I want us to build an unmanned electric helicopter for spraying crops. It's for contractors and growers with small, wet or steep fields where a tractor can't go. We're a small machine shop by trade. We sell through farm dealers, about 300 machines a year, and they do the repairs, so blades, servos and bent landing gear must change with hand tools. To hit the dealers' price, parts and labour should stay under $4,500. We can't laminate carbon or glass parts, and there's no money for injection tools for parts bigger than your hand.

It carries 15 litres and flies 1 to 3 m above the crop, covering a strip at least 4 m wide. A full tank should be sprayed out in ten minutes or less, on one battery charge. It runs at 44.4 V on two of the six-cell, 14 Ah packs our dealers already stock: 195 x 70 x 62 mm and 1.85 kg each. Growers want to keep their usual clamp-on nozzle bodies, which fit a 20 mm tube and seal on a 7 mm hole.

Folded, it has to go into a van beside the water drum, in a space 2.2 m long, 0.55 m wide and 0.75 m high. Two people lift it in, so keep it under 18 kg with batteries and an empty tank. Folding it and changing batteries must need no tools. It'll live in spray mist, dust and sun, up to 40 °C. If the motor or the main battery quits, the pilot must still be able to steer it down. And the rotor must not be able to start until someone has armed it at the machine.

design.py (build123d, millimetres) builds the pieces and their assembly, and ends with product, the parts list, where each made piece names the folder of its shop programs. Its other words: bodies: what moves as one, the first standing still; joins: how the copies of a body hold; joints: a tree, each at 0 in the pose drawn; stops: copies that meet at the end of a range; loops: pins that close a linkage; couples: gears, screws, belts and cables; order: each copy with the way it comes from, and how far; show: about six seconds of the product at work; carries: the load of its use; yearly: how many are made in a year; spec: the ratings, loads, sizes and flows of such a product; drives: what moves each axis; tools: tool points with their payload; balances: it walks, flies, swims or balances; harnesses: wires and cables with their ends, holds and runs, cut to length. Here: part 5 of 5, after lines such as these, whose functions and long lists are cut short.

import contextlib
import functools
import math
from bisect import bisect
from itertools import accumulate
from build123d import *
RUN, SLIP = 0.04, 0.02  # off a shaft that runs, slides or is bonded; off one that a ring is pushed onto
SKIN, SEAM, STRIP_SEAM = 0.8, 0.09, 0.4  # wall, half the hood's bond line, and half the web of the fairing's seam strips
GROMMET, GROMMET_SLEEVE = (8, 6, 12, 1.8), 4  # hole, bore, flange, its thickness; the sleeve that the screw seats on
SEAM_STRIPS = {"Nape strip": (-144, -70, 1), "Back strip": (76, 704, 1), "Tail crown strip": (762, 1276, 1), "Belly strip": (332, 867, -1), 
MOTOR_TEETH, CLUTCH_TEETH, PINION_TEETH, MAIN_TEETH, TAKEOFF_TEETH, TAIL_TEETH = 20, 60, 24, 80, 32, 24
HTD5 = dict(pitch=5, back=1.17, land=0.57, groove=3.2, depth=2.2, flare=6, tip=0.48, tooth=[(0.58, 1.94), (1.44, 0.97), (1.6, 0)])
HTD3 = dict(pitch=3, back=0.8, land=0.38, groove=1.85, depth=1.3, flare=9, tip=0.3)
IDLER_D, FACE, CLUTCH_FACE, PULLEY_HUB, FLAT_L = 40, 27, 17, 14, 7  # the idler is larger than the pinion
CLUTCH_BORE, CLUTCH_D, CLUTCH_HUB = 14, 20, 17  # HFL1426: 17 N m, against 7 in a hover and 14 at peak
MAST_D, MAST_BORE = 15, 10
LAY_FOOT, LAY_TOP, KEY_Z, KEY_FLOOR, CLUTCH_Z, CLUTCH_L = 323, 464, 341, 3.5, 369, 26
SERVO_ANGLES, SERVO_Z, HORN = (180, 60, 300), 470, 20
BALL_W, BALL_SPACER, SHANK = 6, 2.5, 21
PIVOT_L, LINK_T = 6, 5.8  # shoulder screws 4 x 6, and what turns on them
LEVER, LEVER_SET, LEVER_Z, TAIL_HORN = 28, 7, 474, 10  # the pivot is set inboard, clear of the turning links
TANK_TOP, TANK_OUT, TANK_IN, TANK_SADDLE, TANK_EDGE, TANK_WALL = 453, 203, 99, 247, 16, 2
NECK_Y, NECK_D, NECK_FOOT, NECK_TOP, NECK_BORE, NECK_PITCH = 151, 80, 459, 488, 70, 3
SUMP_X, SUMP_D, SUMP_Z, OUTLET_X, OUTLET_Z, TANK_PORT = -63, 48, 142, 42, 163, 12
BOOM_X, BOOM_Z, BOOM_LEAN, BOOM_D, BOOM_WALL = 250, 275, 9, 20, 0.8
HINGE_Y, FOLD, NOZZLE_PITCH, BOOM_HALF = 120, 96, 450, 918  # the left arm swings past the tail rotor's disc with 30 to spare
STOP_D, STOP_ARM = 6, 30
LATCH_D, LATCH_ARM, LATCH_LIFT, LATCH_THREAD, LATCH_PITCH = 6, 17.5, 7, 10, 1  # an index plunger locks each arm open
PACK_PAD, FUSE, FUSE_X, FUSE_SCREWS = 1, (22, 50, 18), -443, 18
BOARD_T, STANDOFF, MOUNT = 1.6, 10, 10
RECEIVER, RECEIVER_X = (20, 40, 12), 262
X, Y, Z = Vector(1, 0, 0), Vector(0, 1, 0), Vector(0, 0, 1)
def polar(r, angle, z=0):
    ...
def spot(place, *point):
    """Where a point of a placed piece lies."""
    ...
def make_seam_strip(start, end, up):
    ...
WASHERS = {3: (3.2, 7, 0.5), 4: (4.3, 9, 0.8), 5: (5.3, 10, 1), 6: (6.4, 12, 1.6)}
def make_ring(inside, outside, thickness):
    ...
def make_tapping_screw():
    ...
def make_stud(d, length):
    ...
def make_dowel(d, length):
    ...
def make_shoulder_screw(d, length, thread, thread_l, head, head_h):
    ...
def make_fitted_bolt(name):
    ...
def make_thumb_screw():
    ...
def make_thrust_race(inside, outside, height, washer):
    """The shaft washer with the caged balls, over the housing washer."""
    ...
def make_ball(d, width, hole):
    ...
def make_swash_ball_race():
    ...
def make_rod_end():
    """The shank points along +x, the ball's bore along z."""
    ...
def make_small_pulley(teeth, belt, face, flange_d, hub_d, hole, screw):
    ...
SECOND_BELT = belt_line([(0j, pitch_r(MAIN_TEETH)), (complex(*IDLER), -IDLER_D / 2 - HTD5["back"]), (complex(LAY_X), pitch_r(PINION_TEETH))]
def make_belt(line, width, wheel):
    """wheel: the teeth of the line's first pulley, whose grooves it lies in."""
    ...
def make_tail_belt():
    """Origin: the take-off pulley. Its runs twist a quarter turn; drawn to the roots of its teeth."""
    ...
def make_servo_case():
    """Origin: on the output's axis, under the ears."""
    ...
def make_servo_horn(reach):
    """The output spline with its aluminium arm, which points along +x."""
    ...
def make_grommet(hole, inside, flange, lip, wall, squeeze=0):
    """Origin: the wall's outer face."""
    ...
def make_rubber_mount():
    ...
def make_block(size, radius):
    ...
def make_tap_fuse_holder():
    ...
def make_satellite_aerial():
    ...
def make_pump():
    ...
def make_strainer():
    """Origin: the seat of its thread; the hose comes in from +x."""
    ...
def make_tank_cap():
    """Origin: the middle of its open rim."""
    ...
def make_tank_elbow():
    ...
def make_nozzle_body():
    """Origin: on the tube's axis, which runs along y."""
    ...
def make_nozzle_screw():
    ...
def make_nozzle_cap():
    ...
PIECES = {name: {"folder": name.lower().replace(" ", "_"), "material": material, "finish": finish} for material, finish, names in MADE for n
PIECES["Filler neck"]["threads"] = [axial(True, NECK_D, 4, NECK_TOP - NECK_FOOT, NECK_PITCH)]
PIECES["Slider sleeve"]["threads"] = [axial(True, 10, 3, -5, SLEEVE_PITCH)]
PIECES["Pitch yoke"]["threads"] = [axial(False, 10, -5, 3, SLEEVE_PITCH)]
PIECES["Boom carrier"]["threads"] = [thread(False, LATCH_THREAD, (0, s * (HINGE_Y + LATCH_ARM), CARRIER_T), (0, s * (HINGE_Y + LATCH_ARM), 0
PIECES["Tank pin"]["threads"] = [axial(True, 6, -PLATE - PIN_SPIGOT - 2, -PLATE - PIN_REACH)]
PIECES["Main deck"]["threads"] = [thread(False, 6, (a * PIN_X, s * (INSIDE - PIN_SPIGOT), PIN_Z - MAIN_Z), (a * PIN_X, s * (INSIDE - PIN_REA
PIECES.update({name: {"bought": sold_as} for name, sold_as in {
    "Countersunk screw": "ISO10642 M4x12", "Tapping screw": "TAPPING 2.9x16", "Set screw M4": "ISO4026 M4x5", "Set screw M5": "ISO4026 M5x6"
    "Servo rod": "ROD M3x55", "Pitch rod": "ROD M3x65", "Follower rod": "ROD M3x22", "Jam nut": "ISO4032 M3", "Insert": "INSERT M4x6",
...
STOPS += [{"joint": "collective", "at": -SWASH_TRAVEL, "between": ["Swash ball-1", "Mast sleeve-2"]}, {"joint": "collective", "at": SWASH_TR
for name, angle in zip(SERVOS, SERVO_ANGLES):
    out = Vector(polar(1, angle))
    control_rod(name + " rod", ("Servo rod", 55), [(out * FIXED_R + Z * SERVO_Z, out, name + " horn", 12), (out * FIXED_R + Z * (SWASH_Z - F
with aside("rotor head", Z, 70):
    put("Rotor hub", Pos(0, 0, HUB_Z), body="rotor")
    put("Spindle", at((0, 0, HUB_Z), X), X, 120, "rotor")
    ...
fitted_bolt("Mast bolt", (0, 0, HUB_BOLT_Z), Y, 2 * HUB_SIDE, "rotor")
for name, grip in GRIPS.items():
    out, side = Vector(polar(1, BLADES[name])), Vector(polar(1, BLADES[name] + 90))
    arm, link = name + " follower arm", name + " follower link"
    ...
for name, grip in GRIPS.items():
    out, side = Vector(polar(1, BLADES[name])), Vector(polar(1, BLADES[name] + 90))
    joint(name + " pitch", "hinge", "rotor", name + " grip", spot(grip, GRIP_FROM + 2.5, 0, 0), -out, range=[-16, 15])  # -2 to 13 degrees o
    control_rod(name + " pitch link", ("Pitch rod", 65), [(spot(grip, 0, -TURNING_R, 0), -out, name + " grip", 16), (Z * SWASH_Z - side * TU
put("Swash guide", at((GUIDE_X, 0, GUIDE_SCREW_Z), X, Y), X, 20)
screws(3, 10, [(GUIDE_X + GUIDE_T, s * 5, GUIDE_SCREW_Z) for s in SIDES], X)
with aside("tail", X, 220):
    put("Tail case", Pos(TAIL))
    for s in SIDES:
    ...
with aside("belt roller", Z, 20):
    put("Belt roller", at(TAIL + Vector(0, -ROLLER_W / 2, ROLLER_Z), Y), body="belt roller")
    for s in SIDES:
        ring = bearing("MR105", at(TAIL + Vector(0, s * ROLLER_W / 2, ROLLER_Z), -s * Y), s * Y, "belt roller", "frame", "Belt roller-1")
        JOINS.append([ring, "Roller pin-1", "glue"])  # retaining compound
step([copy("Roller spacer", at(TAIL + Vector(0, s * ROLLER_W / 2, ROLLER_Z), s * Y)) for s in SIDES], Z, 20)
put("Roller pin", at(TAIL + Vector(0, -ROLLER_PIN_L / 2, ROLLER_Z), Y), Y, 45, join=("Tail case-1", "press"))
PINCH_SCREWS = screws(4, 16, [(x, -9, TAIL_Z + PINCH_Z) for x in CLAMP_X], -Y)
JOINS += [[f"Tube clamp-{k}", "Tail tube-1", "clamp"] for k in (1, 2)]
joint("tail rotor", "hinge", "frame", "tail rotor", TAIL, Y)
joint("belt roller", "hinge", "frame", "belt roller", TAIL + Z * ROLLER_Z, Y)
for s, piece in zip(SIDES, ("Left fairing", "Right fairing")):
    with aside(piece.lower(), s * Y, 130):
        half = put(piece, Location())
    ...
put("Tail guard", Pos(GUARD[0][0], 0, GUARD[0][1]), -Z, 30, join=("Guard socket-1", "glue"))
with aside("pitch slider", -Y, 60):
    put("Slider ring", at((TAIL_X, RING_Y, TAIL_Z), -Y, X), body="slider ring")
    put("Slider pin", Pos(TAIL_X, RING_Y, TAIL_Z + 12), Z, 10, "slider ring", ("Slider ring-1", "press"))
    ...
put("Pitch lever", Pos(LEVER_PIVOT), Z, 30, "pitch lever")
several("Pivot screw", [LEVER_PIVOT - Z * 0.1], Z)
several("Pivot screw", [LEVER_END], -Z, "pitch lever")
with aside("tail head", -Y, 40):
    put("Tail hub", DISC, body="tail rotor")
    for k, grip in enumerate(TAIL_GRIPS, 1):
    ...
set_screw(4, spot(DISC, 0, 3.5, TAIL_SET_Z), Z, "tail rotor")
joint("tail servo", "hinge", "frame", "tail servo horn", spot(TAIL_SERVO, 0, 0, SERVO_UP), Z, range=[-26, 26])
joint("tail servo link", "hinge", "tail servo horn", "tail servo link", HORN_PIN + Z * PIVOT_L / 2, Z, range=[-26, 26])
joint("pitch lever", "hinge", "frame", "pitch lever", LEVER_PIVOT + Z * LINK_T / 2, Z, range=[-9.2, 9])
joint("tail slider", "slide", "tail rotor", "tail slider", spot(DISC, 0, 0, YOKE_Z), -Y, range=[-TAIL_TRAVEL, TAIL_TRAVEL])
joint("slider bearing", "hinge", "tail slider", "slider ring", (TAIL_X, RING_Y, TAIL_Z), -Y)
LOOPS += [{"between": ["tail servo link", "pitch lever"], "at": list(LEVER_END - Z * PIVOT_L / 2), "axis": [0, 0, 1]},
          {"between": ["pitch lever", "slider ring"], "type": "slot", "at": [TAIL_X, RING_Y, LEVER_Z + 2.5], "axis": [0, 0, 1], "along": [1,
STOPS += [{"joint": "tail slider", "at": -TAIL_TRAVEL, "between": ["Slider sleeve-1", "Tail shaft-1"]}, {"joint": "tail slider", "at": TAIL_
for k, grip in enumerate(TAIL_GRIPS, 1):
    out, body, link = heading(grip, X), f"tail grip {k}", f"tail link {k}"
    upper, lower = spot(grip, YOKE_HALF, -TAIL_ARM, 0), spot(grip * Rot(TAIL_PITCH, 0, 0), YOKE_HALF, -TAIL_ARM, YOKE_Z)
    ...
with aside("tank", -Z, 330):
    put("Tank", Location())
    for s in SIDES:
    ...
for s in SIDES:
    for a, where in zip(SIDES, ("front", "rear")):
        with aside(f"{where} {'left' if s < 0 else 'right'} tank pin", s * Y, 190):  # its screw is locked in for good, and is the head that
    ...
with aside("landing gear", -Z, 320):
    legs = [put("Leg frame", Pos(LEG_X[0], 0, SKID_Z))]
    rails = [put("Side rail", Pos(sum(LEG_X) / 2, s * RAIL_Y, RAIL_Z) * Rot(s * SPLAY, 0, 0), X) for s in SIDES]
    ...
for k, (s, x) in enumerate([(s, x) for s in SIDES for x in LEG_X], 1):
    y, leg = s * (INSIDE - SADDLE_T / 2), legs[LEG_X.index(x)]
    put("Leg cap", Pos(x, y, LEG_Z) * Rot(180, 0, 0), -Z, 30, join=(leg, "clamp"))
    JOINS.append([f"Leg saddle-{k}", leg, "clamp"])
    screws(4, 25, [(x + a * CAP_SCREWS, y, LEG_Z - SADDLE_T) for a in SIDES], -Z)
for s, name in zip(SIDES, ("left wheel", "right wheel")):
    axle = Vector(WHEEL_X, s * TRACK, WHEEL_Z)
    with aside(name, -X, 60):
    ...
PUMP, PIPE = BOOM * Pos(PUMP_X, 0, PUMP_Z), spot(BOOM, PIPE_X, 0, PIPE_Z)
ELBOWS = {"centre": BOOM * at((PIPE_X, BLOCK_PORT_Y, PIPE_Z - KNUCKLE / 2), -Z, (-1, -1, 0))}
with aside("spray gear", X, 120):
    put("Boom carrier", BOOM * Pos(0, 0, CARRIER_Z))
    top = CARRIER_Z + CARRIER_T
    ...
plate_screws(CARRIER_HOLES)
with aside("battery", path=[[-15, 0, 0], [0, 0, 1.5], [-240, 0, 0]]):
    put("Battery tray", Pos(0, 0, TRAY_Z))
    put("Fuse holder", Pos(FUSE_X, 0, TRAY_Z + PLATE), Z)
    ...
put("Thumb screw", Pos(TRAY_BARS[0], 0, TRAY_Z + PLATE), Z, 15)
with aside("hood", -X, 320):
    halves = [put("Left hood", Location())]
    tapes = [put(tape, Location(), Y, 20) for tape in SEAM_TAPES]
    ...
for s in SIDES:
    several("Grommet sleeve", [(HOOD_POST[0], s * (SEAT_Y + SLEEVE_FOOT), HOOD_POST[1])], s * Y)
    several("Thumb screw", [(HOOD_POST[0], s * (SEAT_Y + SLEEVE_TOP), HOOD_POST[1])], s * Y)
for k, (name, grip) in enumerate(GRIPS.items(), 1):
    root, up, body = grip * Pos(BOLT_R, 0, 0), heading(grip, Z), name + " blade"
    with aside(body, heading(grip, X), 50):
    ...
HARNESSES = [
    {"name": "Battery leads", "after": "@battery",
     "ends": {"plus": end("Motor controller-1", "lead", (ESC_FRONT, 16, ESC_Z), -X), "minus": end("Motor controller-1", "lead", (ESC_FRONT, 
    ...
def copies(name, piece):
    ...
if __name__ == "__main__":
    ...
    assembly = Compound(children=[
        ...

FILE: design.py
        *copies("Nape strip", make_seam_strip(*SEAM_STRIPS["Nape strip"])),  # Nape strip
        *copies("Nozzle body", make_nozzle_body()),  # Nozzle body
        *copies("Nozzle cap", make_nozzle_cap()),  # Nozzle cap
        *copies("Nozzle screw", make_nozzle_screw()),  # Nozzle screw
        *copies("Pack pad", make_block((190, 62, PACK_PAD), 0.2)),  # Pack pad
        *copies("Pinion pulley", make_small_pulley(PINION_TEETH, HTD5, FACE, 42, 27, 12, 5)),  # Pinion pulley
        *copies("Pitch rod", make_stud(3, 65)),  # Pitch rod
        *copies("Pivot screw", make_shoulder_screw(4 - RUN, PIVOT_L, 3, 4, 7, 3)),  # Pivot screw
        *copies("Port grommet", make_grommet(TANK_PORT, 8, 17, 2, TANK_WALL, squeeze=0.6)),  # Port grommet
        *copies("Post dowel", make_dowel(3, 8)),  # Post dowel
        *copies("Pump", make_pump()),  # Pump
        *copies("Receiver", make_block(RECEIVER, 1)),  # Receiver
        *copies("Rod end", make_rod_end()),  # Rod end
        *copies("Rod end ball", make_ball(7.94, BALL_W, 3)),  # Rod end ball
        *copies("Roller clutch", make_ring(CLUTCH_BORE, CLUTCH_D, CLUTCH_L)),  # Roller clutch
        *copies("Root pin", make_dowel(4, 16)),  # Root pin
        *copies("Rubber mount", make_rubber_mount()),  # Rubber mount
        *copies("Satellite aerial", make_satellite_aerial()),  # Satellite aerial
        *copies("Second belt", make_belt(SECOND_BELT, 25, MAIN_TEETH)),  # Second belt
        *copies("Servo rod", make_stud(3, 55)),  # Servo rod
        *copies("Set screw M4", make_stud(4, 5)),  # Set screw M4
        *copies("Set screw M5", make_stud(5, 6)),  # Set screw M5
        *copies("Shell grommet", make_grommet(*GROMMET, SKIN)),  # Shell grommet
        *copies("Slider clip", make_ring(*CLIPS["Slider clip"][1:4])),  # Slider clip
        *copies("Slider pin", make_dowel(3, 10)),  # Slider pin
        *copies("Spindle shim", make_ring(10, 13, 1)),  # Spindle shim
        *copies("Standoff", make_ring(3, 6, STANDOFF)),  # Standoff
        *copies("Stop pin", make_dowel(STOP_D, 16)),  # Stop pin
        *copies("Strainer", make_strainer()),  # Strainer
        *copies("Swash ball", make_ball(22, 12, MAST_D)),  # Swash ball
        *copies("Swash ball race", make_swash_ball_race()),  # Swash ball race
        *copies("Swash inner clip", make_ring(*CLIPS["Swash inner clip"][1:4])),  # Swash inner clip
        *copies("Swash outer clip", make_ring(*CLIPS["Swash outer clip"][1:4])),  # Swash outer clip
        *copies("Swash servo", make_servo_case()),  # Swash servo
        *copies("Swash servo horn", make_servo_horn(HORN)),  # Swash servo horn
        *copies("Tail belt", make_tail_belt()),  # Tail belt
        *copies("Tail blade bolt", make_fitted_bolt("Tail blade bolt")),  # Tail blade bolt
        *copies("Tail crown strip", make_seam_strip(*SEAM_STRIPS["Tail crown strip"])),  # Tail crown strip
        *copies("Tail keel strip", make_seam_strip(*SEAM_STRIPS["Tail keel strip"])),  # Tail keel strip
        *copies("Tail pulley", make_small_pulley(TAIL_TEETH, HTD3, 10.3, 26, 16, 6, 4)),  # Tail pulley
        *copies("Tail servo", make_servo_case()),  # Tail servo
        *copies("Tail servo horn", make_servo_horn(TAIL_HORN)),  # Tail servo horn
        *copies("Tail shim", make_ring(5, 7, 0.5)),  # Tail shim
        *copies("Tail spindle screw", make_shoulder_screw(5 - RUN, 14, 4, 6, 9, 4)),  # Tail spindle screw
        *copies("Tail thrust race", make_thrust_race(5, 10, 4, 1.4)),  # Tail thrust race
        *copies("Tail thrust washer", make_ring(5.2, 10, 1.4)),  # Tail thrust washer
        *copies("Takeoff pulley", make_small_pulley(TAKEOFF_TEETH, HTD3, 10.3, 34, 20, 10, 4)),  # Takeoff pulley
        *copies("Tank cap", make_tank_cap()),  # Tank cap
        *copies("Tank elbow", make_tank_elbow()),  # Tank elbow
        *copies("Tank washer", make_ring(5.3, 15, 1)),  # Tank washer
        *copies("Tap fuse holder", make_tap_fuse_holder()),  # Tap fuse holder
        *copies("Tapping screw", make_tapping_screw()),  # Tapping screw
        *copies("Thumb screw", make_thumb_screw()),  # Thumb screw
        *copies("Washer M3", make_ring(*WASHERS[3])),  # Washer M3
        *copies("Washer M4", make_ring(*WASHERS[4])),  # Washer M4
        *copies("Washer M5", make_ring(*WASHERS[5])),  # Washer M5
        *copies("Washer M6", make_ring(*WASHERS[6])),  # Washer M6
    ])


def flight(turns, collective, forward=0, right=0, yaw=0):
    """A stretch of flight at governed rotor speed; the controller mixes the sticks onto the servos, in degrees of horn."""
    horns = {name: round(collective + 0.9 * (forward * polar(1, a)[0] - right * polar(1, a)[1]), 1) for name, a in zip(SERVOS, SERVO_ANGLES)}
    return {"move": {"main rotor": 360 * turns, **horns, "tail servo": yaw}, "seconds": 0.9, "steady": True}


def belted(follows, drive, wheels, belt, **more):
    return {"follows": follows, "drive": drive, "between": [f"{wheel}-1" for wheel in wheels], "belt": f"{belt}-1", **more}


def spray(elbow, nozzle):
    return {"of": "water", "bar": 2.5, "in": list(spot(ELBOWS[elbow], 18, 0, 14)), "out": list(Vector(nozzle) - Z * 80), "bore": 3}

product = {
    "name": "Electric crop spraying helicopter",
    "yearly": 300,
    "pieces": PIECES,
    "bodies": BODIES,
    "joins": JOINS,
    "joints": JOINTS,
    "loops": LOOPS,
    "stops": STOPS,
    "couples": [
        belted("layshaft", "main rotor", ("Pinion pulley", "Main pulley"), "Second belt", ratio=MAIN_TEETH / PINION_TEETH),
        belted("motor", "layshaft", ("Motor pulley", "Clutch pulley"), "First belt", ratio=CLUTCH_TEETH / MOTOR_TEETH),
        belted("tail rotor", "layshaft", ("Tail pulley", "Takeoff pulley"), "Tail belt", ratio=TAKEOFF_TEETH / TAIL_TEETH),  # with a quarter twist
        # The two idlers run on their belts' backs, and so turn the other way; no belt is crossed
        belted("idler", "main rotor", ("Idler roller", "Main pulley"), "Second belt", crossed=True),
        belted("belt roller", "tail rotor", ("Belt roller", "Tail pulley"), "Tail belt", crossed=True)],
    "drives": [
        {"joint": "main rotor", "by": ["Motor stator-1", "Motor bell-1"], "rated": 29, "peak": 40, "speed": 7200},  # 0.0273 N m/A x 115 A x 10, less the belts' losses
        *({"joint": name, "by": [f"Swash servo-{k}", f"Swash servo horn-{k}"], "rated": 1.7, "peak": 5, "speed": 500} for k, name in enumerate(SERVOS, 1)),
        {"joint": "tail servo", "by": ["Tail servo-1", "Tail servo horn-1"], "rated": 0.5, "peak": 1.5, "speed": 1000}],
    "tools": [{"on": "Tank-1", "at": [0, 0, 320], "payload_kg": 15}],  # the liquid, which the rotor lifts with 8.7 degrees of pitch and 22 N m, tail included
    "balances": True,
    "harnesses": HARNESSES,
    "order": ORDER,
    "show": [
        flight(0.75, -12, yaw=-6),  # spins up at low pitch
        flight(1.75, 11, yaw=20),  # climbs
        flight(2.75, 2, forward=17, yaw=4),  # runs down the field
        flight(3.75, 3, forward=-12, yaw=-22),  # flares and turns at the headland
        flight(4.75, 0, right=17),  # steps over to the next swath
        flight(5.75, 0),  # lands
        {"move": {"left boom latch": LATCH_LIFT, "right boom latch": LATCH_LIFT}, "seconds": 0.3},
        {"move": {"left boom": FOLD, "right boom": FOLD, "rear fold": -88, "front fold": 88}, "seconds": 1.2}],
    "carries": [{"on": ["Tank-1"], "newtons": 150}],
    "spec": {
        "grams": 14200,
        "volts": 44.4,
        "flows": [  # tank to suction hose, and each pressure hose to its last nozzle
            {"of": "water", "in": [0, NECK_Y, NECK_FOOT], "out": [OUTLET_X + 22, 0, OUTLET_Z - 16], "bore": 5},
            spray("left boom", (BOOM_X, -2 * NOZZLE_PITCH, BOOM_Z)), spray("right boom", (BOOM_X, 2 * NOZZLE_PITCH, BOOM_Z)), spray("centre", PIPE)]},
}
